**Hand-over: cryogenic piezo linear stage**

I visited a laboratory that studies small samples and lenses inside cryostats. They need to shift them by a few millimetres while cold, and keep them there for days. With the resellers behind them, I expect 300 stages a year.

**The job**
- At least 2.5 mm of travel.
- Move a 40 g load on a level plate, and push 1 N against its cables, warm or cold.
- With the power off, stay put against a 3 N pull along the travel.
- At least 1 mm/s at room temperature. It may be slower cold.
- Report its position at once after a power cut, to 0.3 µm.
- Put no more than 0.1 W into the cryostat while moving warm, and none from the drive while holding.

**The place**
- 2 K to room temperature, with a bake at 100 °C. Vacuum of 1e-6 mbar, or thin helium gas. Magnet fields up to 30 T.
- Room: 21 mm along the travel including the movement, 18 mm across, 12 mm high. Leads may leave at one end.
- 12 g at most, with leads.

**What it meets**
- Loads: M1.6 screws on an 11.5 mm square, reaching in 1.8 mm at most.
- Cold plates: the same square, some tapped M1.6, some drilled through. They also want to screw one stage crosswise on another.
- Shrouded sockets 150 mm away, for 0.76 mm pins: two at 3.81 mm pitch for the drive, three at 2.54 mm for the position signal.
- Their controller: up to 200 V, any waveform, 2,000 cycles a second, and full voltage to zero in 5 µs.

**Money and means**
It should cost us under €1,500 to build. We have a precision workshop with turning, milling, wire erosion, grinding and clean assembly. Our usual suppliers do castings, mouldings, sheet work, springs, technical ceramics, printed circuits, coatings and piezo parts.

## Design

Sizes are in mm. x is the travel, y runs across, and z is up from the underside.

## What the cold and the sockets leave open

**1. Working figures.** I take 3 of travel on a 16 × 16 body, so the moving plate sweeps 19 of the 21 allowed. I design for 0.5 N of load and 1.5 N of thrust. Magnets rule out steel, and vacuum at 2 K rules out grease.

**2. One stack that sticks and slips.** A catalogue stack of 2 × 3 × 5 should give about 2 µm at 60 V warm, and only 1 µm at 200 V cold. A lever would have to magnify the cold stroke 2,500 times to reach 2.5 mm. A walking drive clamps and feeds with separately driven stacks, but the socket has two pins, enough for one. So the stack pushes a rod slowly, and a friction clamp takes the carriage along. Then the voltage drops and the rod snaps back through the clamp. With 45 g moving and 4.9 N of friction, the carriage is dragged only ½ × (4.9/0.045) × (5 µs)² = 1.4 nm.

A stack of twice the length would double the stroke, but would make the body 21 long. Only 18.5 is free once 2.5 of travel is taken off.

## Gripping hard without eating the stroke

**3. The clamp.** Two levers hang on hinges 0.8 above the rod's axis. A spring draws them together 2.9 below the hinges. Set to 3.4 N, it pinches with 3.4 × 2.9/0.8 = 12.3 N. Two faces at a friction of 0.2 hold 4.9 N, against the 3 N asked.

More grip costs stroke. I estimate the drive's stiffness at 7 N/µm, so 4.9 N winds up 0.7 µm and leaves 0.3 µm of the cold stroke. A grip of 7 N would leave nothing.

**4. Rod, frame and flange in one piece.** Joints here would add compliance, so all three are cut from titanium grade 5. The flange is 2.4 thick, because its bending is lost stroke. Two slotted straps, stretched along the stack, keep it squeezed, since piezo ceramic and its bonds are weak in tension. An M2 × 0.4 screw takes up the stack's length, then turns 36° further: 0.04 of stretch, an estimated 60 N, or 10 MPa on 6 mm².

The rod's tip is bonded to an end wall that hangs on two 0.2 webs. It steadies the tip sideways and gives along x. Bare titanium galls on titanium, so rod and clamp are lapped and carry different nitride coats.

## Rolling beside the drive

**5. Layout.** With the guide above the drive, floor 2.5, frame 5.6, rails 2.6 and top plate 1.5 make 12.2, over the limit before any gap. So the ball rows stand on either side of the drive, 10.4 apart, and the stage is 10.5 high.

**6. Balls, not slides.** Dry sliding ways under 10 N a side would drag 2 × 10 × 0.2 = 4 N, four times the thrust asked. Each row has four 2 mm zirconia balls in 90° grooves of zirconia. A ball carries 10/4 = 2.5 N, or 1.8 N at each 45° contact, which gives about 1.6 GPa.

**7. Preload that survives cooling.** The outer back rail stands on a titanium leaf 0.4 thick, 1.2 long and 6 wide. With the load 2.5 above its root, the leaf's bending alone gives 0.8 N/µm. With the foot's own give I expect about 0.6. A few microns of wear or shrinkage therefore change the 10 N by only a few newtons.

**8. Cages that cannot creep away.** Each cage moves half as far as the carriage. Its 2 mm tab runs in a fixed notch and in a carriage pocket, both 3.8 long: 2 + 1.5 + 0.3 of play. At worst, with the slack in its hole, a ball's centre stays 0.3 inside the end of its raceway.

**9. Stops.** At the minus end a stop plate on the guide rail meets the guide block. At the plus end the carriage's keel meets the rod's flange. The clamp then slips.

## Body, load and cold plate

**10. Titanium grade 2.** Floor and top plate, before cut-outs, are 16 × 16 × 4 = 1.0 cm³. The walls add back roughly what the pockets remove. That is 4.6 g in titanium and 8.5 g in beryllium copper, which would take the 10 g stage to about 14 g. Aluminium is lighter, but shrinks about 0.4% down to 4 K against titanium's 0.15%, and would strain the bonds to the ceramic.

**11. Screwed down from either side.** Two M1.6 threads on one diagonal of the base serve drilled plates. Two keyholes on the other hold M1.6 × 2.5 screws head up, for tapped plates or another stage. At mid travel a 1.2 screwdriver reaches them through the carriage's own threads.

## Position over three wires

**12. A printed resistor.** An optical encoder needs more wires and puts heat into the cold space. Here a gilded wiper under the ceramic bar bridges a resistor to a collector track. The resistor is 3.6 long, so 3 of travel uses 83% of it. No wire moves, and position survives a power cut.

## Making 300 a year

The cost aim decides against hard tooling: plugs are milled, not moulded, and the wiper is laser cut, not stamped. It also keeps ceramic to the guide, its bar and the insulating plates.

- **Base, carriage:** milled. Pockets open upward in the base and downward in the carriage, with round corners. The base's thin webs and flange seat are wire cut, free of cutting force.
- **Slide bar, rails, guide block:** zirconia, milled green, fired and diamond ground. Open grooves with round roots.
- **Rod, clamp, rail holder:** titanium grade 5, drilled and tapped solid, then wire cut. Slits wider than the wire.
- **Cages, plugs:** milled PEEK.
- **Sensor plate, insulators:** alumina tape, punched and fired; the sensor's tracks are screen printed.
- **Wiper, stop plate:** beryllium copper, laser cut.
- **Pins, preload and stack screws:** beryllium copper, turned.
- **Spring:** beryllium copper, coiled.
- **Bought:** stack, eight balls, four M1.6 × 3.5 titanium screws, wire.

## Putting it together

1. Bond sensor plate and guide block into the base. Solder the sensor leads.
2. On the bench, fit back rail, clamp, bar, guide rail, stop plate, wiper, spring and preload screw to the carriage.
3. Lay the base on its front wall. Place the first cage and four balls, then the carriage.
4. Add the second cage and its balls through the back opening. Insert the holder with its rail, push its foot with 10 N, and tighten from below.
5. Put the stack with its insulators in the frame. Set and lock its screw, then solder the leads.
6. Slide the actuator in from the plus end, through the clamp. Close the clamp, which centres the flange, and tighten the flange screws.
7. Bond the rod's tip. Set the slip force through the back wall and lock the screw. Fit the plugs.

## Check against the brief

- **Travel 2.5:** met, 3.0 between stops.
- **Room 21 × 18 × 12:** met, 19 × 16 × 10.5 with movement.
- **Mass 12 g:** met, about 10 g: base and carriage 4.6, zirconia 3, the rest 2.4.
- **40 g and 1 N:** to be tested. I estimate 1.9 N cold with 50 g on top.
- **Hold 3 N:** to be tested. 4.9 N if friction is 0.2.
- **1 mm/s warm:** to be tested. (2 − 0.7) µm × 1,500/s = 1.95 mm/s.
- **Heat 0.1 W:** to be tested. 90 nF × (60 V)² × 1,500/s = 0.49 W is drawn; if a tenth stays in the stack, 0.05 W. The leads add about 0.03 W and the clamp's rubbing 0.01 W, so little is spare. A cap of 800/s would nearly halve this and still give 1 mm/s. The drive needs no current to hold.
- **Position to 0.3 µm:** to be tested. I expect about 0.15 µm.
- **Magnet field 30 T:** the materials named are non-magnetic. The stack's terminations and the layers under the gold and under the screws' silver aren't specified, and must be ordered free of nickel.
- **Temperature, bake and vacuum:** to be tested. Nothing is greased, and tapped holes go through or are vented.
- **Thin helium gas:** open. It can spark from about 160 V, and the cold drive takes 200 V. The stack's solder joints need an insulating coat, which isn't in the model yet.
- **Controller:** its 200 V and 2,000 cycles a second cover the drive. Warm, it must be capped at 150 V, the stack's rating.
- **Screw squares, pins and pitches:** met. A load screw 1.8 deep ends 0.2 above the base's walls.
- **Sockets 150 mm away:** met, with leads of 180 to 200 mm.
- **€1,500:** not costed; quotes are needed before release. Catalogue stack and balls, no moulds, and ceramic only where needed serve it.

**Trade-offs and open points.** The cold step is only about 0.3 µm, and cold thrust falls if the controller's voltage drop slows: its 5 µs must be checked with the stack connected. Ceramic balls conduct little heat, so the load needs a copper braid under one of its screws. The laboratory must say whether it can fit one. Users must hold the top plate while tightening load screws, to spare the raceways; a jig for this has yet to be designed. Removing the actuator means cutting the bond at the rod's tip.

design.py (build123d, millimetres) builds the pieces and their assembly, and ends with product, the parts list, where each made piece names the folder of its shop programs. Its other words: bodies: what moves as one, the first standing still; joins: how the copies of a body hold; joints: a tree, each at 0 in the pose drawn; after: joints that move first; holds_by: the pair that keeps a setting, or hand, or load; stops: copies that meet at the end of a range; couples: gears, screws, belts and cables; order: each copy with the way it comes from, and how far; show: about six seconds of the product at work; stands: false if it is held, hung or bolted down; mounted: what a wall, door or bench holds; along: threaded on before the wire is fixed; planet: wheels on a carrier; carries: the load of its use; yearly: how many are made in a year; spec: the ratings, loads, sizes and flows of such a product; harnesses: wires and cables with their ends, holds and runs, cut to length.

FILE: design.py
"""Cryogenic stick-slip piezo stage: 16 x 16 x 10.5, 3 mm of travel along x, resistive sensor."""
from math import cos, radians, sin, sqrt

from build123d import *


SIDE, CORNER_R = 16, 1.5
BASE_H, GAP, PLATE_T, PLATE_CHAMFER = 8.5, 0.5, 1.5, 0.2
PLATE_Z = BASE_H + GAP
WALL, FLOOR = 0.5, 2.5
HALF = SIDE / 2
INNER = HALF - WALL
TRAVEL = 3
GLUE, PLAY, ROOM = 0.04, 0.1, 0.2  # in a bonded seat, round a piece that is set, and beside one that moves
POCKET_R = 0.8  # inside corners

# ISO 261 M1.6 throughout, but for the stack's screw
THREAD_D, THREAD_PITCH, CORE_D, CLEAR_D = 1.6, 0.35, 1.25, 1.8
SCREW_L, HEAD_D, HEAD_H, HEAD_BORE, HEAD_SINK = 3.5, 2.4, 0.5, 2.7, 0.6  # JCIS 10-70 small pan heads
DRIVER_SLOT = 0.35
MOUNT_PITCH = 11.5  # load screws go in 1.8 at most; down to 2.5 they can meet nothing but the titanium wall
MOUNT_TAP, CHIP_ROOM = 3.2, 0.6  # depths

# An ISO 1207 M1.6 x 2.5 screw is hung in each of two keyholes, head first from below, before the stage is set on a
# cold plate or on another stage. At mid travel a 1.2 screwdriver reaches both through the top plate's holes.
KEYHOLE_D, KEYHOLE_L, KEYHOLE_SEAT, KEYHOLE_ANGLES = 3.1, 2.3, 1.1, (-45, 180)

# Ceramic slide bar, and the channel that it runs in
BAR_L, BAR_W, BAR_H = 15, 3, 7
BAR_Y, BAR_Z = -2.65, 6
RELIEF_L, RELIEF_H = 8, 0.4  # clears the sensor's solder joints
BAR_FLANK = BAR_Y - BAR_W / 2
CHANNEL_W, CHANNEL_Y, CHANNEL_Z = 4.3, -2.4, 1.1
CHANNEL_BACK = CHANNEL_Y + CHANNEL_W / 2

# Ball guide: a row in facing V raceways on each side of the drive
BALL_D, BALLS, BALL_PITCH = 2, 4, 2.5  # each row
ROW_Y, ROW_GAP, BACK_ROW_Z = 5.2, 1, 6.6
RACE_L, RACE_H, RACE_T, RACE_ROOT_R = 10, 2.6, 1.3, 0.6
RACE_IN, RACE_OUT = ROW_Y - ROW_GAP / 2 - RACE_T, ROW_Y + ROW_GAP / 2 + RACE_T
RAIL_L, RAIL_H, RAIL_T = 14.3, 5, 0.8
RAIL_CHAMFER = 0.2  # clears the ground corners of the bar's recess
BLOCK_L, BLOCK_W, BLOCK_TOP = 6.8, 2.7, 8.4
BACKING_L, BACKING_Z, BACKING_ANGLE = 6.6, 7.5, 30  # the front wall is thicker behind the block
LINES, LINE_PITCH, LINE_DEPTH = 4, 0.55, 0.06  # fine grooves on the block's end

# A cage's tab runs in a notch of a fixed lip and in a pocket of the carriage, so no ball can creep off either raceway
CAGE_L, CAGE_H, CAGE_T, CAGE_R, CAGE_HOLE, CAGE_CREEP = 10.2, 2.7, 0.8, 0.55, 2.1, 0.15
TAB_W, TAB_H, LIP_RISE = 2, 3.3, 1.7  # heights above the row
NOTCH_L = TAB_W + TRAVEL / 2 + 2 * CAGE_CREEP

# The outer back rail stands on a leaf of 0.6 N/um, which preloads both rows and takes up wear and cooling.
# The holder's foot is pushed in with 10 N while its screws are tightened.
HOLDER_L, HOLDER_TOP, FOOT_W, FOOT_H, LEAF_T = 6, 8.8, 2.9, 1.6, 0.4
FOOT_SCREW_Y, FOOT_SCREW_PITCH = 6.3, 3.2
FOOT_SCREW_Z = FLOOR + FOOT_H - SCREW_L
SILL_Z, NOTCH_Z = BACK_ROW_Z - RACE_H / 2 - ROOM, BACK_ROW_Z + RACE_H / 2 - ROOM

# The stop plate meets the guide block at one end of the travel; at the other the carriage's keel meets the rod's flange
STOP_X, STOP_T = BLOCK_L / 2 + TRAVEL / 2, 1
STOP_W, STOP_H = 0.8, 1
SHOULDER_W = 0.25  # backs the stop plate, and passes into the base's channel

# Slotted end wall: it hangs on a pad between two thin webs, and steadies the rod's tip but gives to stroke and cooling
SLOT_H, SLOT_END = 1, 5.8
PAD_Y, PAD_W, WEB_L, WEB_T = 4.2, 1.8, 0.5, 0.2
WINDOW_W = 0.5  # slit through the floor behind the pad
RIB_T = 0.6
RIB_L = 0.9
RIB_Y, SLOT_DEPTH = PAD_Y - PAD_W / 2 - WEB_L - RIB_T, WALL + RIB_L + PLAY

# Actuator: rod, spring frame and flange are one piece. The stack's screw takes up the stack's length,
# and then stretches the frame's two slotted straps by 0.04, which keeps the stack and its bonds under 60 N.
DRIVE_Y, DRIVE_Z = 0.6, 6
STACK_W, STACK_H, STACK_L, INSULATOR_T = 2, 3, 5, 0.5
GRUB_D, GRUB_PITCH, GRUB_CORE, GRUB_L = 2, 0.4, 1.6, 1.5
FLANGE_W, FLANGE_T, FLANGE_Y = 5.5, 2.4, -1  # thick, because its bending takes from the short cold stroke
NEST_L, NEST_R = 1, 0.55  # the stack's end lies in a nest in the flange, which is open to the front
BUTTRESS_X, BUTTRESS_Y = 0, 4.3  # the anchor block runs on beside the frame to this corner
FLANGE_SCREWS, FLANGE_TAP, VENT_D = [(1.2, 1.7), (3.3, 3.8)], 2.4, 0.5  # y and z; depth
FRAME_W, FRAME_H, YOKE_T = 2.4, 5.6, 0.6
STRAP_H, STRAP_T, SLITS, SLIT_W = 1, 0.25, 8, 0.35
ROD_W, ROD_H, ROD_CHAMFER = 1, 1.6, 0.15
ANCHOR_X = HALF - FLANGE_T
NEST_X, FRAME_L = ANCHOR_X + NEST_L, STACK_L + 2 * INSULATOR_T + ROOM - NEST_L
STACK_X, YOKE_X, ROD_X = ANCHOR_X - FRAME_L + INSULATOR_T, ANCHOR_X - FRAME_L - YOKE_T, PLAY - INNER
TRENCH_Y, TRENCH_Z = DRIVE_Y + FRAME_W / 2 + ROOM, DRIVE_Z - FRAME_H / 2 - ROOM
FLANGE_NOTCH = (RACE_IN - ROOM - DRIVE_Y, SILL_Z - DRIVE_Z)  # its inner corner; the back rail passes
VENT = (ANCHOR_X - FLANGE_TAP - CHIP_ROOM / 2, FLANGE_SCREWS[0][0])

# The keel under the carriage carries the inner back rail on one face, and squares the clamp to it with the other
KEEL_L, KEEL_T, KEEL_SHOULDER = 9, 1, 0.5
KEEL_X, KEEL_Y, KEEL_H = ANCHOR_X - TRAVEL / 2 - KEEL_L, RACE_IN - KEEL_T, PLATE_Z - BACK_ROW_Z + RACE_H / 2
POCKET_W, POCKET_STARTS = 5, (-RACE_OUT, RACE_IN + KEEL_SHOULDER)  # for the cages' tabs

# Friction clamp: the rod carries it along as the stack grows slowly, and slips through it as the stack snaps back.
# Two levers turn the spring's 3.4 N into a pinch of 12 N: 4.8 N of grip at a friction of 0.2, against a rated thrust
# of 1.5 N. Both hang on flexure hinges and the jaws are upright, so they follow the rod sideways and in height.
CLAMP_L, ROOF_T, BOSS_T, BOSS_BACK, BOSS_DROP, SCREW_DROP, SCREW_EDGE = 3.6, 2, 1.7, 1.5, 0.95, 2.1, 1.25
HINGE_T, HINGE_L, LEVER_T, LAND_T, LAND_H = 0.1, 0.4, 0.5, 0.1, 0.4
SPRING_D, SPRING_WIRE, SPRING_COILS, SPRING_FREE, SPRING_L = 2.5, 0.4, 2, 2.66, 2.2
PRELOAD_L, PRELOAD_THREAD, PRELOAD_HEAD = 4.8, 2.4, 0.7
CLAMP_X, LEVER_BACK = YOKE_X - ROOM - (TRAVEL + CLAMP_L) / 2, ROD_W / 2 + LAND_T + LEVER_T
ROOF_NOTCH = (KEEL_X - CLAMP_X, LEVER_BACK + ROOM)  # its inner corner; clears the end wall's rib
SPRING_Y, SCREW_Z = DRIVE_Y + LEVER_BACK, DRIVE_Z - SCREW_DROP
ACCESS_D, ACCESS_X = 1.6, CLAMP_X - TRAVEL / 2  # screwdriver hole in the back wall

# Sensor: thick film on alumina. The wiper bridges a resistor, which lies between two conductors, to a collector.
SENSOR_W, SENSOR_T = 4.1, 0.65
SENSOR_L, RESISTOR_L = 10.5, 3.6
TRACK_T, TRACK_INSET, TRACK_MARGIN, TRACK_GAP = 0.05, 0.5, 0.35, 0.2
RETURN_W, RESISTOR_W, COLLECTOR_W = 0.5, 1.5, 1
TRACK_L = SENSOR_L - 2 * TRACK_INSET
TRACK_X, TRACK_Z = TRACK_INSET - HALF, CHANNEL_Z + SENSOR_T
RETURN_Y = CHANNEL_BACK - TRACK_MARGIN - RETURN_W / 2
RESISTOR_Y = RETURN_Y - RETURN_W / 2 - TRACK_GAP - RESISTOR_W / 2
COLLECTOR_Y = RESISTOR_Y - RESISTOR_W / 2 - TRACK_GAP - COLLECTOR_W / 2
WIPER_X, WIPER_T, WIPER_ROOT, WIPER_TIP, FINGER_W = -4.5, 0.08, 2, 0.4, 0.6
WIPER_ANGLE, WIPER_LIFT, WIPER_R, WIPER_FREE = 10, 30, 0.5, 5
WIPER_W = RESISTOR_Y - COLLECTOR_Y + FINGER_W
WIPER_Z = BAR_Z - BAR_H / 2
WIPER_DROP = WIPER_Z - WIPER_T - TRACK_Z - TRACK_T
FINGER_L = (WIPER_DROP - (2 * WIPER_R + WIPER_T) * (1 - cos(radians(WIPER_ANGLE)))) / sin(radians(WIPER_ANGLE))

# Leads of about 200 mm, coiled behind the stage, and plugs for shrouded sockets that take 0.76 mm pins
LEAD_HOLE, LEAD_PITCH, LEAD_Z, TROUGH_W, TROUGH_Z = 1, 3, 7.2, 3, 0.6  # potted flush, as bush and strain relief
DRIVE_PINS, SENSOR_PINS = (2, 3.81), (3, 2.54)  # count and pitch: neither plug enters the other's socket
PLUG_L, PLUG_T, PLUG_R, PLUG_END, PLUG_HOLE = 6, 2.6, 0.3, 2, 0.8
PLUG_KEY = 1  # a cut corner lets a plug in one way round only
PIN_D, PIN_L, PIN_CHAMFER = PLUG_HOLE - GLUE, 3, 0.15
CUP_D, CUP_L, CUP_BORE, CUP_DEPTH = 1, 1.5, 0.4, 1
WELL_W, WELL_DEPTH = 1.5, 2.5  # the cups lie potted in a well, which covers them and relieves the wires
BUNDLE_D, SOLDER = 1.2, 0.3
DRIVE_COIL, SENSOR_COIL = (4, 15.5, 6, 4), (18, 25.5, 6.8, 3)  # x, y, radius and turns
DRIVE_PLUG, SENSOR_PLUG = (10, 31.5), (25, 37.5)

FROM_X = (Align.MIN, Align.CENTER)
FROM_Y = (Align.CENTER, Align.MIN)
BEHIND = (Align.CENTER, Align.MIN, Align.CENTER)
STANDING = (Align.CENTER, Align.CENTER, Align.MIN)
HANGING = (Align.CENTER, Align.CENTER, Align.MAX)
ALONG_X, ALONG_Y, UPSIDE_DOWN = (0, 90, 0), (-90, 0, 0), (180, 0, 0)


def row(count, pitch, middle=0):
    """Evenly spaced places about a middle."""
    return [middle + (i - (count - 1) / 2) * pitch for i in range(count)]


MOUNTS = [(x, y) for x in row(2, MOUNT_PITCH) for y in row(2, MOUNT_PITCH)]
TAPPED = [(x, x) for x in row(2, MOUNT_PITCH)]
KEYHOLES = [Location((x, -x), angle) for x, angle in zip(row(2, MOUNT_PITCH), KEYHOLE_ANGLES)]
FOOT_SCREWS = [(x, FOOT_SCREW_Y) for x in row(2, FOOT_SCREW_PITCH)]
ROWS = [(-ROW_Y, BAR_Z), (ROW_Y, BACK_ROW_Z)]
BALL_PLACES = [(x, y, z) for y, z in ROWS for x in row(BALLS, BALL_PITCH)]
SLIT_PLACES = [(x, side * (FRAME_H - STRAP_H + (-1) ** i * (STRAP_H + 2 * STRAP_T)) / 2)
               for side in (-1, 1) for i, x in enumerate(row(SLITS, SLIT_W + STRAP_T, ANCHOR_X - FRAME_L / 2))]


def make_base():
    anchor = HOLDER_L / 2 + PLAY
    with BuildPart() as base:
        with BuildSketch():
            RectangleRounded(SIDE, SIDE, CORNER_R)
        extrude(amount=BASE_H)
        with BuildSketch(Plane.XY.offset(FLOOR)) as bay:
            RectangleRounded(2 * INNER, 2 * INNER, CORNER_R - WALL)
            with Locations((-INNER, RIB_Y)):
                Rectangle(RIB_L, RIB_T, align=Align.MIN, mode=Mode.SUBTRACT)
            fillet(bay.vertices().sort_by_distance((-INNER, RIB_Y))[0], POCKET_R)
        extrude(amount=BASE_H, mode=Mode.SUBTRACT)
        with Locations((0, CHANNEL_Y, CHANNEL_Z)):
            Box(SIDE, CHANNEL_W, BASE_H, align=STANDING, mode=Mode.SUBTRACT)

        # Backing of the guide block, and the opening for the back rail and its holder
        with BuildSketch():
            with Locations((0, -INNER)):
                Trapezoid(BACKING_L, INNER - RACE_OUT, BACKING_ANGLE, align=FROM_Y)
        extrude(amount=BACKING_Z)
        for length, z in (RACE_L + 2 * ROOM, SILL_Z), (2 * anchor, FLOOR):
            with Locations((0, HALF - WALL / 2, z)):
                Box(length, WALL, BASE_H, align=STANDING, mode=Mode.SUBTRACT)

        # Anchor block with the seat of the rod's flange, and the trough for the sensor leads
        for y, z in (CHANNEL_BACK, TRENCH_Z), (TRENCH_Y, SILL_Z):
            with Locations((anchor, y)):
                Box(INNER - anchor, INNER - y, z, align=Align.MIN)
            with Locations((BUTTRESS_X, y)):
                Box(anchor - BUTTRESS_X, BUTTRESS_Y - y, z, align=Align.MIN)
        fillet(base.edges().filter_by(Axis.Z).sort_by_distance((anchor, BUTTRESS_Y, TRENCH_Z))[0], POCKET_R)
        with Locations((ANCHOR_X, FLANGE_Y - PLAY)):
            Box(FLANGE_T, FLANGE_W + 2 * PLAY, BASE_H, align=Align.MIN, mode=Mode.SUBTRACT)
        for place, depth in zip(FLANGE_SCREWS, (FLANGE_TAP + CHIP_ROOM, ANCHOR_X - BUTTRESS_X)):
            with Locations(Location((ANCHOR_X, *place), ALONG_X)):
                Hole(THREAD_D / 2, FLANGE_TAP)
                Hole(CORE_D / 2, depth)
        with Locations(VENT):
            Hole(VENT_D / 2, FLANGE_SCREWS[0][1])
        with BuildSketch(Plane.XY.offset(TROUGH_Z)):
            with Locations((SENSOR_L - HALF, CHANNEL_Y)):
                SlotOverall(HALF, TROUGH_W, align=FROM_X)
        extrude(amount=FLOOR, mode=Mode.SUBTRACT)

        # The slot frees the end wall, and two reliefs leave the pad's webs
        with BuildSketch(Plane.YZ.offset(-HALF)):
            with Locations((CHANNEL_Y, FLOOR)):
                SlotOverall(SLOT_END - CHANNEL_Y, SLOT_H, align=Align.MIN)
        extrude(amount=SLOT_DEPTH, mode=Mode.SUBTRACT)
        with BuildSketch():
            with Locations((-INNER, PAD_Y)):
                Rectangle(WINDOW_W, PAD_W + 2 * WEB_L, align=FROM_X)
            with Locations(*[(WEB_T - HALF, y) for y in row(2, PAD_W + WEB_L, PAD_Y)]):
                Rectangle(WALL, WEB_L, align=FROM_X)
        extrude(amount=BASE_H, mode=Mode.SUBTRACT)

        # Keyholes on one diagonal and threads on the other, the holder's screws and the screwdriver hole
        for width, z in (CLEAR_D, 0), (KEYHOLE_D, KEYHOLE_SEAT):
            with BuildSketch(Plane.XY.offset(z)):
                with Locations(*KEYHOLES), Locations((KEYHOLE_L / 2, 0)):
                    SlotCenterToCenter(KEYHOLE_L, width)
            extrude(amount=FLOOR - z, mode=Mode.SUBTRACT)
        with Locations(*KEYHOLES), Locations((KEYHOLE_L, 0)):
            Hole(KEYHOLE_D / 2, KEYHOLE_SEAT)
        with Locations(*TAPPED):
            Hole(THREAD_D / 2, MOUNT_TAP)
            Hole(CORE_D / 2)
        with Locations(*FOOT_SCREWS):
            Hole(HEAD_BORE / 2, FOOT_SCREW_Z)
            Hole(CLEAR_D / 2)
        with Locations(Location((ACCESS_X, HALF, SCREW_Z), ALONG_Y)):
            Hole(ACCESS_D / 2, WALL)
    return base.part


def make_carriage():
    """Top plate; z = 0 is its underside."""
    with BuildPart() as carriage:
        with BuildSketch():
            RectangleRounded(SIDE, SIDE, CORNER_R)
        extrude(amount=PLATE_T)
        chamfer(carriage.edges().group_by(Axis.Z)[-1], PLATE_CHAMFER)
        with Locations(*MOUNTS):
            Hole(THREAD_D / 2)
        with Locations((0, BAR_Y, BAR_Z - PLATE_Z)):
            Box(SIDE, BAR_W, BAR_H, mode=Mode.SUBTRACT)

        # Keel with a shoulder for the back rail, and pockets for the cages' tabs, the back one open
        with Locations((KEEL_X, KEEL_Y)):
            Box(KEEL_L, KEEL_T, KEEL_H, align=(Align.MIN, Align.MIN, Align.MAX))
            Box(KEEL_L, KEEL_T + KEEL_SHOULDER, KEEL_H - RACE_H, align=(Align.MIN, Align.MIN, Align.MAX))
        for start, (y, z) in zip(POCKET_STARTS, ROWS):
            with BuildSketch():
                with Locations((0, start)):
                    RectangleRounded(NOTCH_L, POCKET_W, POCKET_R, align=FROM_Y)
            extrude(amount=z + TAB_H + ROOM - PLATE_Z, mode=Mode.SUBTRACT)
    return carriage.part


def make_slide_bar():
    with BuildPart() as bar:
        with BuildSketch(Plane.YZ) as section:
            Rectangle(BAR_W - GLUE, BAR_H)
            with Locations((-BAR_W / 2, 0)):
                Rectangle(RAIL_T, RAIL_H, align=FROM_X, mode=Mode.SUBTRACT)
            chamfer(section.vertices().group_by(Axis.X)[1], RAIL_CHAMFER)
        extrude(amount=BAR_L / 2, both=True)
        with Locations(((BAR_L - RELIEF_L) / 2, 0, -BAR_H / 2)):
            Box(RELIEF_L, BAR_W, RELIEF_H, align=STANDING, mode=Mode.SUBTRACT)
    return bar.part


def race_groove(stock):
    """90 degree Vs with round roots, either side of a row of balls on the x axis; stock is left for grinding."""
    with BuildPart() as groove:
        with BuildSketch(Plane.YZ):
            RectangleRounded(BALL_D - 2 * stock, BALL_D - 2 * stock, RACE_ROOT_R - 3 * stock, rotation=45)
        extrude(amount=HALF, both=True)
    return groove.part


def make_guide_rail(stock=0):
    """The origin is the middle of the row of balls."""
    flank, top, shoulder = ROW_Y + BAR_FLANK, (RAIL_H - GLUE) / 2, STOP_X + STOP_T
    with BuildPart() as rail:
        with BuildSketch():
            with Locations((-BAR_L / 2, flank)):
                Rectangle(RAIL_L, RAIL_T + stock, align=Align.MIN)
        extrude(amount=top + stock, both=True)
        chamfer(rail.edges().filter_by(Axis.X).group_by(Axis.Y)[-1], RAIL_CHAMFER + 2 * stock)

        # Tongue with the raceway, and the shoulder that backs the stop plate
        with Locations((0, ROW_GAP / 2)):
            Box(RACE_L, RACE_T, RACE_H, align=BEHIND)
        add(race_groove(stock), mode=Mode.SUBTRACT)  # its root runs out at both ends, for the wheel
        with BuildSketch(Plane.XY.offset(top)):
            Polygon((shoulder, flank), (shoulder, flank - SHOULDER_W), (RAIL_L - BAR_L / 2, flank), align=None)
        extrude(amount=-STOP_H)
    return rail.part


def make_guide_block(stock=0):
    """The origin is the middle of the row of balls."""
    back, top = ROW_Y - RACE_OUT, BLOCK_TOP - BAR_Z
    with BuildPart() as block:
        with BuildSketch(Plane.XY.offset(LIP_RISE)):
            with Locations((0, back - stock)):
                Rectangle(BLOCK_L, BLOCK_W + stock, align=FROM_Y)
            with Locations(*[(-BLOCK_L / 2, y) for y in row(LINES, LINE_PITCH, back + BLOCK_W / 2)]):
                RegularPolygon(LINE_DEPTH, 4, mode=Mode.SUBTRACT)
            with Locations((0, -ROW_GAP / 2)):
                Rectangle(NOTCH_L, BLOCK_W, align=FROM_Y, mode=Mode.SUBTRACT)
        extrude(amount=top - LIP_RISE)

        # Body with the raceway
        with Locations((0, back - stock, LIP_RISE)):
            Box(BLOCK_L, RACE_T + stock, BAR_Z + LIP_RISE - FLOOR + stock, align=(Align.CENTER, Align.MIN, Align.MAX))
        with Locations((0, back - stock)):
            Box(RACE_L, RACE_T + stock, RACE_H, align=BEHIND)
        add(race_groove(stock), mode=Mode.SUBTRACT)
    return block.part


def make_back_rail(stock=0):
    """The origin is the middle of the row of balls."""
    with BuildPart() as rail:
        with Locations((0, ROW_GAP / 2)):
            Box(RACE_L, RACE_T + stock, RACE_H + 2 * stock, align=BEHIND)
        add(race_groove(stock), mode=Mode.SUBTRACT)
    return rail.part


def holder_outline():
    """Corners (y, z): foot, leaf, the rail's seat, and the lip over the cage."""
    back, foot = HALF - PLAY, FLOOR + FOOT_H
    front, leaf, face, lip = back - FOOT_W, back - LEAF_T, RACE_OUT - RACE_T, BACK_ROW_Z + LIP_RISE
    under, over = row(2, RACE_H, BACK_ROW_Z)
    return [(front, FLOOR), (back, FLOOR), (back, HOLDER_TOP), (front, HOLDER_TOP), (front, lip), (face, lip), (face, over),
            (RACE_OUT, over), (RACE_OUT, under), (leaf, under), (leaf, foot), (front, foot)]


def make_rail_holder():
    with BuildPart() as holder:
        with BuildSketch(Plane.YZ):
            Polygon(*holder_outline(), align=None)
        extrude(amount=HOLDER_L / 2, both=True)
        with Locations((0, ROW_Y, NOTCH_Z)):
            Box(NOTCH_L, SIDE, TAB_H, align=STANDING, mode=Mode.SUBTRACT)
        with Locations(*[(x, y, FLOOR) for x, y in FOOT_SCREWS]):
            Hole(THREAD_D / 2, FOOT_H)
    return holder.part


def make_stop_plate():
    with BuildPart() as plate:
        Box(STOP_T, STOP_W, STOP_H, align=(Align.MIN, Align.MAX, Align.MAX))
    return plate.part


def make_cage():
    with BuildPart() as cage:
        with BuildSketch(Plane.XZ) as outline:
            Rectangle(CAGE_L, CAGE_H)
            Rectangle(TAB_W, TAB_H, align=FROM_Y)
            fillet(outline.vertices().filter_by_position(Axis.Y, -CAGE_H, CAGE_H), CAGE_R)
            with GridLocations(BALL_PITCH, 0, BALLS, 1):
                Circle(CAGE_HOLE / 2, mode=Mode.SUBTRACT)
        extrude(amount=CAGE_T / 2, both=True)
    return cage.part


def make_ball():
    with BuildPart() as ball:
        Sphere(BALL_D / 2)
    return ball.part


def make_piezo_stack():
    with BuildPart() as stack:
        Box(STACK_H, STACK_W, STACK_L, align=STANDING)
    return stack.part


def make_insulator():
    with BuildPart() as plate:
        Box(STACK_H, STACK_W, INSULATOR_T, align=STANDING)
    return plate.part


def make_friction_rod():
    """Rod, spring frame and flange; the rod lies on the x axis."""
    with BuildPart() as rod:
        with BuildSketch(Plane.XZ):
            with Locations((YOKE_X, 0)):
                Rectangle(YOKE_T + FRAME_L, FRAME_H, align=FROM_X)
            with Locations((YOKE_X + YOKE_T, 0)):
                Rectangle(FRAME_L, FRAME_H - 2 * STRAP_H, align=FROM_X, mode=Mode.SUBTRACT)
            with Locations(*SLIT_PLACES):
                SlotOverall(2 * STRAP_H, SLIT_W, rotation=90, mode=Mode.SUBTRACT)
        extrude(amount=FRAME_W / 2, both=True)
        with BuildSketch() as shank:
            with Locations((ROD_X, 0)):
                Rectangle(YOKE_X - ROD_X, ROD_W, align=FROM_X)
            chamfer(shank.vertices().group_by(Axis.X)[0], ROD_CHAMFER)
        extrude(amount=ROD_H / 2, both=True)

        with BuildSketch(Plane.YZ.offset(ANCHOR_X)):
            with Locations((FLANGE_Y - DRIVE_Y, PLAY - DRIVE_Z)):
                Rectangle(FLANGE_W, DRIVE_Z + FRAME_H / 2 - PLAY, align=Align.MIN)
            with Locations(FLANGE_NOTCH):
                Rectangle(FLANGE_W, FRAME_H, align=Align.MIN, mode=Mode.SUBTRACT)
            Circle(GRUB_D / 2, mode=Mode.SUBTRACT)
            with Locations(*[(y, LEAD_Z - DRIVE_Z) for y in row(2, LEAD_PITCH)]):
                Circle(LEAD_HOLE / 2, mode=Mode.SUBTRACT)
        extrude(amount=FLANGE_T)
        with BuildSketch(Plane.XZ.offset(-FRAME_W / 2)):
            with Locations((ANCHOR_X, 0)):
                RectangleRounded(2 * NEST_L, FRAME_H - 2 * STRAP_H, NEST_R)
        extrude(amount=FLANGE_W, mode=Mode.SUBTRACT)
        with Locations(*[Location((HALF, y - DRIVE_Y, z - DRIVE_Z), ALONG_X) for y, z in FLANGE_SCREWS]):
            CounterBoreHole(CLEAR_D / 2, HEAD_BORE / 2, HEAD_SINK, FLANGE_T)
        y, z = FLANGE_SCREWS[1]
        with Locations((HALF, y - DRIVE_Y, z - DRIVE_Z)):
            Box(2 * HEAD_SINK, HEAD_BORE, HEAD_BORE, align=BEHIND, mode=Mode.SUBTRACT)  # the upper head's seat runs out at the back
    return rod.part


def clamp_outline(opening):
    """Corners (y, z) about the rod's axis, with the jaws so far apart."""
    jaw, top, bottom, boss = opening / 2, PLATE_Z - DRIVE_Z, -SCREW_DROP - SCREW_EDGE, BOSS_T - BOSS_BACK
    front, back, roof = BAR_Y + BAR_W / 2 - DRIVE_Y, KEEL_Y - DRIVE_Y, top - ROOF_T
    inner, outer, neck = LEVER_BACK - LEVER_T, LEVER_BACK, roof - HINGE_L
    hinge_in, hinge_out = row(2, HINGE_T, outer - LEVER_T / 2)
    outside = [(hinge_out, roof), (hinge_out, neck), (outer, neck)]
    inside = [(inner, -LAND_H / 2), (jaw, -LAND_H / 2), (jaw, LAND_H / 2), (inner, LAND_H / 2),
              (inner, neck), (hinge_in, neck), (hinge_in, roof)]
    tail = [(-inner, -BOSS_DROP), (boss, -BOSS_DROP), (boss, bottom), (-BOSS_BACK, bottom), (-BOSS_BACK, -BOSS_DROP), (-outer, -BOSS_DROP)]
    back_lever = [*outside, (outer, bottom), (inner, bottom), *inside]
    front_lever = [(-y, z) for y, z in inside[::-1]] + tail + [(-y, z) for y, z in outside[::-1]]
    return [(front, roof), (front, top), (back, top), (back, roof)] + back_lever + front_lever


def make_clamp():
    """The origin is on the rod's axis."""
    with BuildPart() as clamp:
        with BuildSketch(Plane.YZ):
            Polygon(*clamp_outline(ROD_W), align=None)
        extrude(amount=CLAMP_L / 2, both=True)
        with Locations(ROOF_NOTCH):
            Box(CLAMP_L, CLAMP_L, PLATE_Z, align=(Align.MAX, Align.MIN, Align.MIN), mode=Mode.SUBTRACT)
        with Locations(Location((0, -BOSS_BACK, -SCREW_DROP), (90, 0, 0))):
            Hole(THREAD_D / 2, BOSS_T)
        with Locations(Location((0, LEVER_BACK, -SCREW_DROP), ALONG_Y)):
            Hole(CLEAR_D / 2, LEVER_T)
    return clamp.part


def headed_screw(length, head_d, head_h, slot_l, slots):
    """M1.6; z = 0 is under the head."""
    with BuildPart() as screw:
        Cylinder(head_d / 2, head_h, align=STANDING)
        Cylinder(THREAD_D / 2, length, align=HANGING)
        chamfer(screw.edges().sort_by(Axis.Z)[0], (THREAD_D - CORE_D) / 2)
        with Locations((0, 0, head_h)), PolarLocations(0, slots, angular_range=180):
            Box(slot_l, DRIVER_SLOT, DRIVER_SLOT, align=HANGING, mode=Mode.SUBTRACT)
    return screw.part


def make_screw():
    return headed_screw(SCREW_L, HEAD_D, HEAD_H, THREAD_D, slots=2)


def make_preload_screw():
    return headed_screw(PRELOAD_L, SPRING_D, PRELOAD_HEAD, SPRING_D, slots=1)


def make_stack_screw():
    """Slotted M2 set screw; z = 0 is its top."""
    with BuildPart() as screw:
        Cylinder(GRUB_D / 2, GRUB_L, align=HANGING)
        chamfer(screw.edges().sort_by(Axis.Z)[0], (GRUB_D - GRUB_CORE) / 2)
        Box(GRUB_D, DRIVER_SLOT, DRIVER_SLOT, align=HANGING, mode=Mode.SUBTRACT)
    return screw.part


def make_spring():
    with BuildPart() as spring:
        Cylinder(SPRING_D / 2, SPRING_L, align=STANDING)
        Hole(SPRING_D / 2 - SPRING_WIRE)
    return spring.part


def make_sensor_plate():
    """z = 0 is the underside; the tracks are printed and fired on it."""
    with BuildPart() as plate:
        with BuildSketch():
            with Locations((-HALF, CHANNEL_BACK - SENSOR_W / 2)):
                Rectangle(SENSOR_L, SENSOR_W, align=FROM_X)
        extrude(amount=SENSOR_T)
        with BuildSketch(Plane.XY.offset(SENSOR_T)):
            for y, width in (RETURN_Y, RETURN_W), (RESISTOR_Y, RESISTOR_W), (COLLECTOR_Y, COLLECTOR_W):
                with Locations((TRACK_X, y)):
                    Rectangle(TRACK_L, width, align=FROM_X)
            with Locations((TRACK_X, RESISTOR_Y)):
                Rectangle(RETURN_W, RETURN_Y - RESISTOR_Y, align=Align.MIN)
        extrude(amount=TRACK_T)
    return plate.part


def make_wiper():
    """Two fingers on a common root; the origin is on the root's top, where the bend begins."""
    bend_r = WIPER_R + WIPER_T / 2
    with BuildPart() as wiper:
        with BuildLine(Plane.XZ):
            root = Line((-WIPER_ROOT, -WIPER_T / 2), (0, -WIPER_T / 2))
            down = JernArc(root @ 1, root % 1, bend_r, -WIPER_ANGLE)
            finger = PolarLine(down @ 1, FINGER_L, -WIPER_ANGLE)
            contact = JernArc(finger @ 1, finger % 1, bend_r, WIPER_ANGLE + WIPER_LIFT)
            PolarLine(contact @ 1, WIPER_TIP, WIPER_LIFT)
        with BuildSketch(Plane.YZ.offset(-WIPER_ROOT)):
            Rectangle(WIPER_W, WIPER_T, align=(Align.CENTER, Align.MAX))
        sweep()
        Box(2 * FINGER_L, WIPER_W - 2 * FINGER_W, WIPER_Z, align=(Align.MIN, Align.CENTER, Align.CENTER), mode=Mode.SUBTRACT)
    return wiper.part


def plug_housing(pins, pitch):
    """The pins lie along z."""
    with BuildPart() as housing:
        with BuildSketch() as outline:
            Rectangle((pins - 1) * pitch + 2 * PLUG_END, PLUG_T)
            fillet([v for v in outline.vertices() if min(v.X, v.Y) < 0], PLUG_R)
            chamfer([v for v in outline.vertices() if min(v.X, v.Y) > 0], PLUG_KEY)
            with GridLocations(pitch, 0, pins, 1):
                Circle(PLUG_HOLE / 2, mode=Mode.SUBTRACT)
        extrude(amount=PLUG_L)
        with BuildSketch():
            SlotCenterToCenter((pins - 1) * pitch, WELL_W)
        extrude(amount=WELL_DEPTH, mode=Mode.SUBTRACT)
    return housing.part


def make_drive_plug():
    return plug_housing(*DRIVE_PINS)


def make_sensor_plug():
    return plug_housing(*SENSOR_PINS)


def make_pin():
    """z = 0 is the shoulder of the solder cup."""
    with BuildPart() as pin:
        Cylinder(PIN_D / 2, PLUG_L - WELL_DEPTH + PIN_L, align=STANDING)
        chamfer(pin.edges().sort_by(Axis.Z)[-1], PIN_CHAMFER)
        Cylinder(CUP_D / 2, CUP_L, align=HANGING)
        with Locations((0, 0, -CUP_L)):
            Hole(CUP_BORE / 2, CUP_DEPTH)
    return pin.part


if __name__ == "__main__":
    ball, cage, back_rail = make_ball(), make_cage(), make_back_rail()
    insulator, screw, pin = make_insulator(), make_screw(), make_pin()
    screw_places = [*[Location((x, y, FOOT_SCREW_Z), UPSIDE_DOWN) for x, y in FOOT_SCREWS],
                    *[Location((HALF - HEAD_SINK, y, z), ALONG_X) for y, z in FLANGE_SCREWS]]
    pin_places = [(x, y) for pins, (middle, y) in ((DRIVE_PINS, DRIVE_PLUG), (SENSOR_PINS, SENSOR_PLUG)) for x in row(*pins, middle)]
    assembly = Compound(children=[
        Location() * make_base(),  # Base-1
        Location((0, 0, PLATE_Z)) * make_carriage(),  # Carriage-1
        Location((0, BAR_Y, BAR_Z)) * make_slide_bar(),  # Slide bar-1
        Location((0, -ROW_Y, BAR_Z)) * make_guide_rail(),  # Guide rail-1
        Location((0, -ROW_Y, BAR_Z)) * make_guide_block(),  # Guide block-1
        Location((STOP_X, BAR_FLANK, BAR_Z + (RAIL_H - GLUE) / 2)) * make_stop_plate(),  # Stop plate-1
        Location((0, ROW_Y, BACK_ROW_Z), UPSIDE_DOWN) * back_rail,  # Back rail-1
        Location((0, ROW_Y, BACK_ROW_Z)) * back_rail,  # Back rail-2
        Location() * make_rail_holder(),  # Rail holder-1
        *[Location((0, y, z)) * cage for y, z in ROWS],  # Cage
        *[Location(place) * ball for place in BALL_PLACES],  # Ball
        Location((0, DRIVE_Y, DRIVE_Z)) * make_friction_rod(),  # Friction rod-1
        Location((STACK_X, DRIVE_Y, DRIVE_Z), ALONG_X) * make_piezo_stack(),  # Piezo stack-1
        *[Location((STACK_X + x, DRIVE_Y, DRIVE_Z), ALONG_X) * insulator for x in (-INSULATOR_T, STACK_L)],  # Insulator
        Location((NEST_X - ROOM + GRUB_L, DRIVE_Y, DRIVE_Z), ALONG_X) * make_stack_screw(),  # Stack screw-1
        *[place * screw for place in screw_places],  # Screw
        Location((CLAMP_X, DRIVE_Y, DRIVE_Z)) * make_clamp(),  # Clamp-1
        Location((CLAMP_X, SPRING_Y, SCREW_Z), ALONG_Y) * make_spring(),  # Spring-1
        Location((CLAMP_X, SPRING_Y + SPRING_L, SCREW_Z), ALONG_Y) * make_preload_screw(),  # Preload screw-1
        Location((0, 0, CHANNEL_Z)) * make_sensor_plate(),  # Sensor plate-1
        Location((WIPER_X, (RESISTOR_Y + COLLECTOR_Y) / 2, WIPER_Z)) * make_wiper(),  # Wiper-1
        Location((*DRIVE_PLUG, PLUG_T / 2), ALONG_Y) * make_drive_plug(),  # Drive plug-1
        Location((*SENSOR_PLUG, PLUG_T / 2), ALONG_Y) * make_sensor_plug(),  # Sensor plug-1
        *[Location((x, y + WELL_DEPTH, PLUG_T / 2), ALONG_Y) * pin for x, y in pin_places],  # Pin
    ])


def copies(name, count, first=1):
    return [f"{name}-{i}" for i in range(first, first + count)]


def thread(start, end, male=False, d=THREAD_D, pitch=THREAD_PITCH):
    return {"male": male, "d": d, "pitch": pitch, "from": start, "to": end}


def made(folder, material, finish, **more):
    return {"folder": folder, "material": material, "finish": finish, **more}


def coil(x, y, radius, turns, start=0):
    """Points along a lead that coils down to the floor."""
    return [[x + radius * cos(radians(a)), y + radius * sin(radians(a)), BUNDLE_D * (turns - a / 360 + 0.5)]
            for a in range(start, 360 * turns + 1, 30)]


def cups(pin, plug, pins):
    """The end of a lead that is soldered into a plug's pins."""
    return {"on": pin, "by": "solder", "at": [plug[0], plug[1] + WELL_DEPTH - CUP_L, PLUG_T / 2], "out": FRONT,
            "row": LEFT, "pitch": pins[1], "after": pin, "fitted_in_place": True}


# Beryllium copper is mill-hardened C17200 throughout; the name gives no temper
TITANIUM, HARD_TITANIUM, BECU = "titanium grade 2", "titanium grade 5", "beryllium copper"
ALUMINA, ZIRCONIA, WIRE = "ceramic Al2O3", "ceramic ZrO2", "AWG36 phosphor bronze PTFE"
BARE, COATED, DARK, GREY, TAN = "#bdb6af titanium", "#b9a269 titanium", "#3b393d titanium", "#75787b ceramic", "#c2ab84 plastic"
UP, DOWN, FRONT, BACK, LEFT, RIGHT = [0, 0, 1], [0, 0, -1], [0, -1, 0], [0, 1, 0], [-1, 0, 0], [1, 0, 0]
ROLLERS = [(f"ball {i}", f"Ball-{i}", place, *(("front cage", "Guide rail-1", -1) if i <= BALLS else ("back cage", "Back rail-1", 1)))
           for i, place in enumerate(BALL_PLACES, 1)]
ROLL = radians(1) * BALL_D / 2 / sqrt(2)  # mm a degree, for a ball in 90 degree grooves
POLES = dict(zip(("plus", "minus"), row(2, STACK_W + 2 * SOLDER, DRIVE_Y)))  # the live side faces the ceramic bar
PADS = [[TRACK_X + TRACK_L - SOLDER, y, TRACK_Z + SOLDER] for y in (RETURN_Y, RESISTOR_Y, COLLECTOR_Y)]

product = {
    "name": "Cryogenic piezo linear stage",
    "yearly": 300,
    "pieces": {
        "Base": made("base", TITANIUM, BARE, threads=[*[thread([x, y, 0], [x, y, FLOOR]) for x, y in TAPPED],
                                                      *[thread([ANCHOR_X, y, z], [ANCHOR_X - FLANGE_TAP, y, z]) for y, z in FLANGE_SCREWS]]),
        "Carriage": made("carriage", TITANIUM, BARE, threads=[thread([x, y, PLATE_T], [x, y, 0]) for x, y in MOUNTS]),
        "Slide bar": made("slide_bar", ZIRCONIA, "white ceramic"),
        "Guide rail": made("guide_rail", ZIRCONIA, GREY),
        "Guide block": made("guide_block", ZIRCONIA, GREY),
        "Back rail": made("back_rail", ZIRCONIA, GREY),
        "Rail holder": made("rail_holder", HARD_TITANIUM, BARE, threads=[thread([x, y, FLOOR], [x, y, FLOOR + FOOT_H]) for x, y in FOOT_SCREWS]),
        "Stop plate": made("stop_plate", BECU, "copper"),
        "Cage": made("cage", "PEEK", TAN),
        "Ball": {"bought": "zirconia ball 2 mm grade 5", "finish": "white ceramic", "material": ZIRCONIA, "grams": 0.025},
        "Piezo stack": {"bought": "multilayer piezo stack actuator 2 x 3 x 5, 5 um, 90 nF, 150 V warm, 200 V cold",
                        "finish": "dark green paint", "material": "ceramic PZT", "grams": 0.24},
        "Insulator": made("insulator", ALUMINA, "white ceramic"),
        "Friction rod": made("friction_rod", HARD_TITANIUM, DARK, threads=[thread([HALF, 0, 0], [NEST_X, 0, 0], False, GRUB_D, GRUB_PITCH)]),
        "Stack screw": made("stack_screw", BECU, "copper", threads=[thread([0, 0, 0], [0, 0, -GRUB_L], True, GRUB_D, GRUB_PITCH)]),
        "Screw": {"bought": "JCIS 10-70 pan head screw M1.6x3.5, titanium, silver plated", "finish": "silver", "material": TITANIUM,
                  "grams": 0.03, "threads": [thread([0, 0, 0], [0, 0, -SCREW_L], True)]},
        "Clamp": made("clamp", HARD_TITANIUM, COATED, threads=[thread([0, BOSS_T - BOSS_BACK, -SCREW_DROP], [0, -BOSS_BACK, -SCREW_DROP])]),
        "Spring": made("spring", BECU, "copper"),
        "Preload screw": made("preload_screw", BECU, "copper", threads=[thread([0, 0, PRELOAD_THREAD - PRELOAD_L], [0, 0, -PRELOAD_L], True)]),
        "Sensor plate": made("sensor_plate", ALUMINA, "white ceramic"),
        "Wiper": made("wiper", BECU, "gold", flexible=True),
        "Drive plug": made("drive_plug", "PEEK", TAN),
        "Sensor plug": made("sensor_plug", "PEEK", TAN),
        "Pin": made("pin", BECU, "gold"),
    },
    "bodies": {
        "base": ["Base-1"],
        "carriage": ["Carriage-1", "Slide bar-1", "Guide rail-1", "Back rail-1", "Stop plate-1", "Wiper-1", "Clamp-1", "Spring-1", "Preload screw-1"],
        "front cage": ["Cage-1"],
        "back cage": ["Cage-2"],
        **{name: [ball] for name, ball, *_ in ROLLERS},
    },
    "joins": [
        ["Slide bar-1", "Carriage-1", "glue"], ["Guide rail-1", "Slide bar-1", "glue"],
        ["Stop plate-1", "Guide rail-1", "glue"], ["Wiper-1", "Slide bar-1", "glue"],
        ["Guide block-1", "Base-1", "glue"], ["Back rail-1", "Carriage-1", "glue"], ["Back rail-2", "Rail holder-1", "glue"],
        ["Clamp-1", "Carriage-1", "glue"], ["Clamp-1", "Slide bar-1", "glue"],  # silver epoxy: clamp and rod earth the carriage
        ["Insulator-1", "Piezo stack-1", "glue"], ["Insulator-2", "Piezo stack-1", "glue"], ["Insulator-1", "Friction rod-1", "glue"],
        ["Friction rod-1", "Base-1", "glue"],  # a bead at the tip, laid last from above with the carriage at its + end
        ["Preload screw-1", "Clamp-1", "glue"], ["Stack screw-1", "Friction rod-1", "glue"],  # locked once they are set
        ["Sensor plate-1", "Base-1", "glue"],
        *[[pin, "Drive plug-1", "glue"] for pin in copies("Pin", 2)],
        *[[pin, "Sensor plug-1", "glue"] for pin in copies("Pin", 3, first=3)],
    ],
    "joints": [
        {"name": "travel", "type": "slide", "on": "base", "moves": "carriage", "at": [0, *ROWS[0]], "axis": RIGHT,
         "range": row(2, TRAVEL), "holds_by": ["Clamp-1", "Friction rod-1"]},
        *[{"name": cage, "type": "slide", "on": "base", "moves": cage, "at": [0, *place], "axis": RIGHT, "range": row(2, TRAVEL / 2)}
          for cage, place in zip(("front cage", "back cage"), ROWS)],
        *[{"name": name, "type": "hinge", "on": cage, "moves": name, "at": place, "axis": UP} for name, ball, place, cage, *_ in ROLLERS],
    ],
    "couples": [
        *[{"follows": name, "drive": "travel", "ratio": sense * 0.5 / ROLL, "between": [ball, rail], "friction": True, "planet": True}
          for name, ball, place, cage, rail, sense in ROLLERS],
        {"follows": "front cage", "drive": "ball 1", "ratio": -ROLL, "between": ["Guide block-1", "Ball-1"], "friction": True, "planet": True},
        {"follows": "back cage", "drive": "ball 5", "ratio": ROLL, "between": ["Back rail-2", "Ball-5"], "friction": True, "planet": True},
    ],
    "stops": [{"joint": "travel", "at": -TRAVEL / 2, "between": ["Stop plate-1", "Guide block-1"]},
              {"joint": "travel", "at": TRAVEL / 2, "between": ["Carriage-1", "Friction rod-1"]}],
    "harnesses": [
        {"name": "Drive leads", "after": "Stack screw-1",
         "ends": {**{pole: {"on": "Piezo stack-1", "by": "solder", "at": [STACK_X + 2 * SOLDER, y, LEAD_Z], "out": RIGHT} for pole, y in POLES.items()},
                  "plug": cups("Pin-1", DRIVE_PLUG, DRIVE_PINS)},
         "holds": {**{f"{pole} anchor": {"by": "glue", "on": "Friction rod-1", "at": [HALF, y, LEAD_Z], "along": RIGHT} for pole, y in POLES.items()},
                   "fork": {"at": [12.5, 5.5, 6], "along": BACK}},
         "runs": [*[[pole, 5.6, f"{pole} anchor", length, "fork"] for pole, length in zip(POLES, (9, 7))],
                  {"via": ["fork", 0, [12.5, 9, 5.5], *coil(*DRIVE_COIL), "plug"], "cover": "twisted", "dressed": True}],
         "wires": [["DRIVE", "plus.1", "plug.1", f"{WIRE} red", 0.1], ["RETURN", "minus.1", "plug.2", f"{WIRE} black", 0.1]]},
        {"name": "Sensor leads", "after": "Sensor plate-1",
         "ends": {"pads": {"on": "Sensor plate-1", "by": "solder", "at": PADS[1], "out": RIGHT, "pins": dict(zip("123", PADS))},
                  "plug": cups("Pin-4", SENSOR_PLUG, SENSOR_PINS)},
         "holds": {"anchor": {"by": "glue", "on": "Base-1", "at": [HALF, RESISTOR_Y, TROUGH_Z + BUNDLE_D / 2], "along": RIGHT}},
         "runs": [["pads", 5.5, "anchor"],
                  {"via": ["anchor", 0, [12, 0, 1.5], *coil(*SENSOR_COIL, start=-30), "plug"], "cover": "twisted", "dressed": True}],
         "wires": [[net, f"pads.{i}", f"plug.{i}", f"{WIRE} {colour}", 0.001]
                   for i, (net, colour) in enumerate((("REF", "yellow"), ("GND", "green"), ("WIPER", "white")), 1)]},
    ],
    "order": [
        {"put": ["Base-1"]},
        {"put": ["Sensor plate-1"], "from": UP, "travel": 10},
        {"put": ["Guide block-1"], "from": UP, "travel": 10},
        # The base now lies on its front wall, so that each row of balls rests in the raceway under it
        {"put": ["Cage-1"], "path": [[0, 3, 0], [0, 0, 8]]},
        {"put": copies("Ball", BALLS), "path": [[0, 3, 0], [0, 0, 8]]},
        {"group": "slide", "steps": [
            {"put": ["Carriage-1"]},
            {"put": ["Back rail-1"], "from": BACK, "travel": 8},
            {"put": ["Clamp-1"], "from": DOWN, "travel": 10},
            {"put": ["Slide bar-1"], "from": DOWN, "travel": 10},
            {"put": ["Guide rail-1"], "from": FRONT, "travel": 8},
            {"put": ["Stop plate-1"], "from": FRONT, "travel": 6},
            {"put": ["Wiper-1"], "from": DOWN, "travel": 5},
            {"put": ["Spring-1"], "from": BACK, "travel": 10},
            {"put": ["Preload screw-1"], "from": BACK, "travel": 10}]},
        {"put": ["@slide"], "path": [[0, (BALL_D - ROW_GAP) / 2 + PLAY, 0], [0, 0, 12]]},
        {"put": ["Cage-2"], "from": BACK, "travel": 6},
        {"put": copies("Ball", BALLS, first=BALLS + 1), "from": BACK, "travel": 6},
        {"group": "holder", "steps": [
            {"put": ["Rail holder-1"]},
            {"put": ["Back rail-2"], "from": FRONT, "travel": 5}]},
        {"put": ["@holder"], "from": BACK, "travel": 6},
        {"put": copies("Screw", 2), "from": DOWN, "travel": 6},
        {"group": "stack", "steps": [
            {"put": ["Piezo stack-1"]},
            {"put": ["Insulator-1"], "from": LEFT, "travel": 3},
            {"put": ["Insulator-2"], "from": RIGHT, "travel": 3}]},
        {"group": "actuator", "steps": [
            {"put": ["Friction rod-1"]},
            {"put": ["@stack"], "path": [[PLAY, 0, 0], [0, -5, 0]]},
            {"put": ["Stack screw-1"], "from": RIGHT, "travel": 4}]},
        {"put": ["@actuator"], "from": RIGHT, "travel": 17},
        # The clamp is set first, and centres the flange within the play of its screws
        {"put": copies("Screw", 2, first=3), "from": RIGHT, "travel": 5},
        # The pins are soldered first and potted after; no epoxy is drawn
        {"group": "drive plug", "steps": [
            {"put": ["Drive plug-1"]},
            {"put": copies("Pin", 2), "from": FRONT, "travel": 8}]},
        {"group": "sensor plug", "steps": [
            {"put": ["Sensor plug-1"]},
            {"put": copies("Pin", 3, first=3), "from": FRONT, "travel": 8}]},
        *[{"put": [plug], "from": UP, "travel": 12} for plug in ("@drive plug", "@sensor plug")],
    ],
    "show": [{"move": {"travel": -TRAVEL / 2}, "seconds": 1.5, "steady": True},
             {"move": {"travel": TRAVEL / 2}, "seconds": 3, "steady": True},
             {"move": {"travel": 0}, "seconds": 1.5, "steady": True}],
    "carries": [{"on": ["Carriage-1"], "newtons": 0.5}],
    "spec": {
        "size": [None, None, PLATE_Z + PLATE_T], "grams": 10, "watts": 0.5,
        # The motor is the stack: strokes of 2 um at 60 V warm, 1 um at 200 V cold with a flyback of 5 us
        "work": [{"drive": "travel", "by": "motor", "out": "travel", "travel": TRAVEL, "newtons": 1.5, "rated": 3}],
        "mates": [[copy, face] for copy in ("Carriage-1", "Base-1") for face in ("M1.6", f"holes {MOUNT_PITCH}")],
        "vacuum": ["Base-1", "Carriage-1"], "mbar": 1e-7, "bake_c": 120, "range_c": [-272, 127], "volts": 200,
    },
    "stands": False,
    "mounted": ["Base-1"],
}
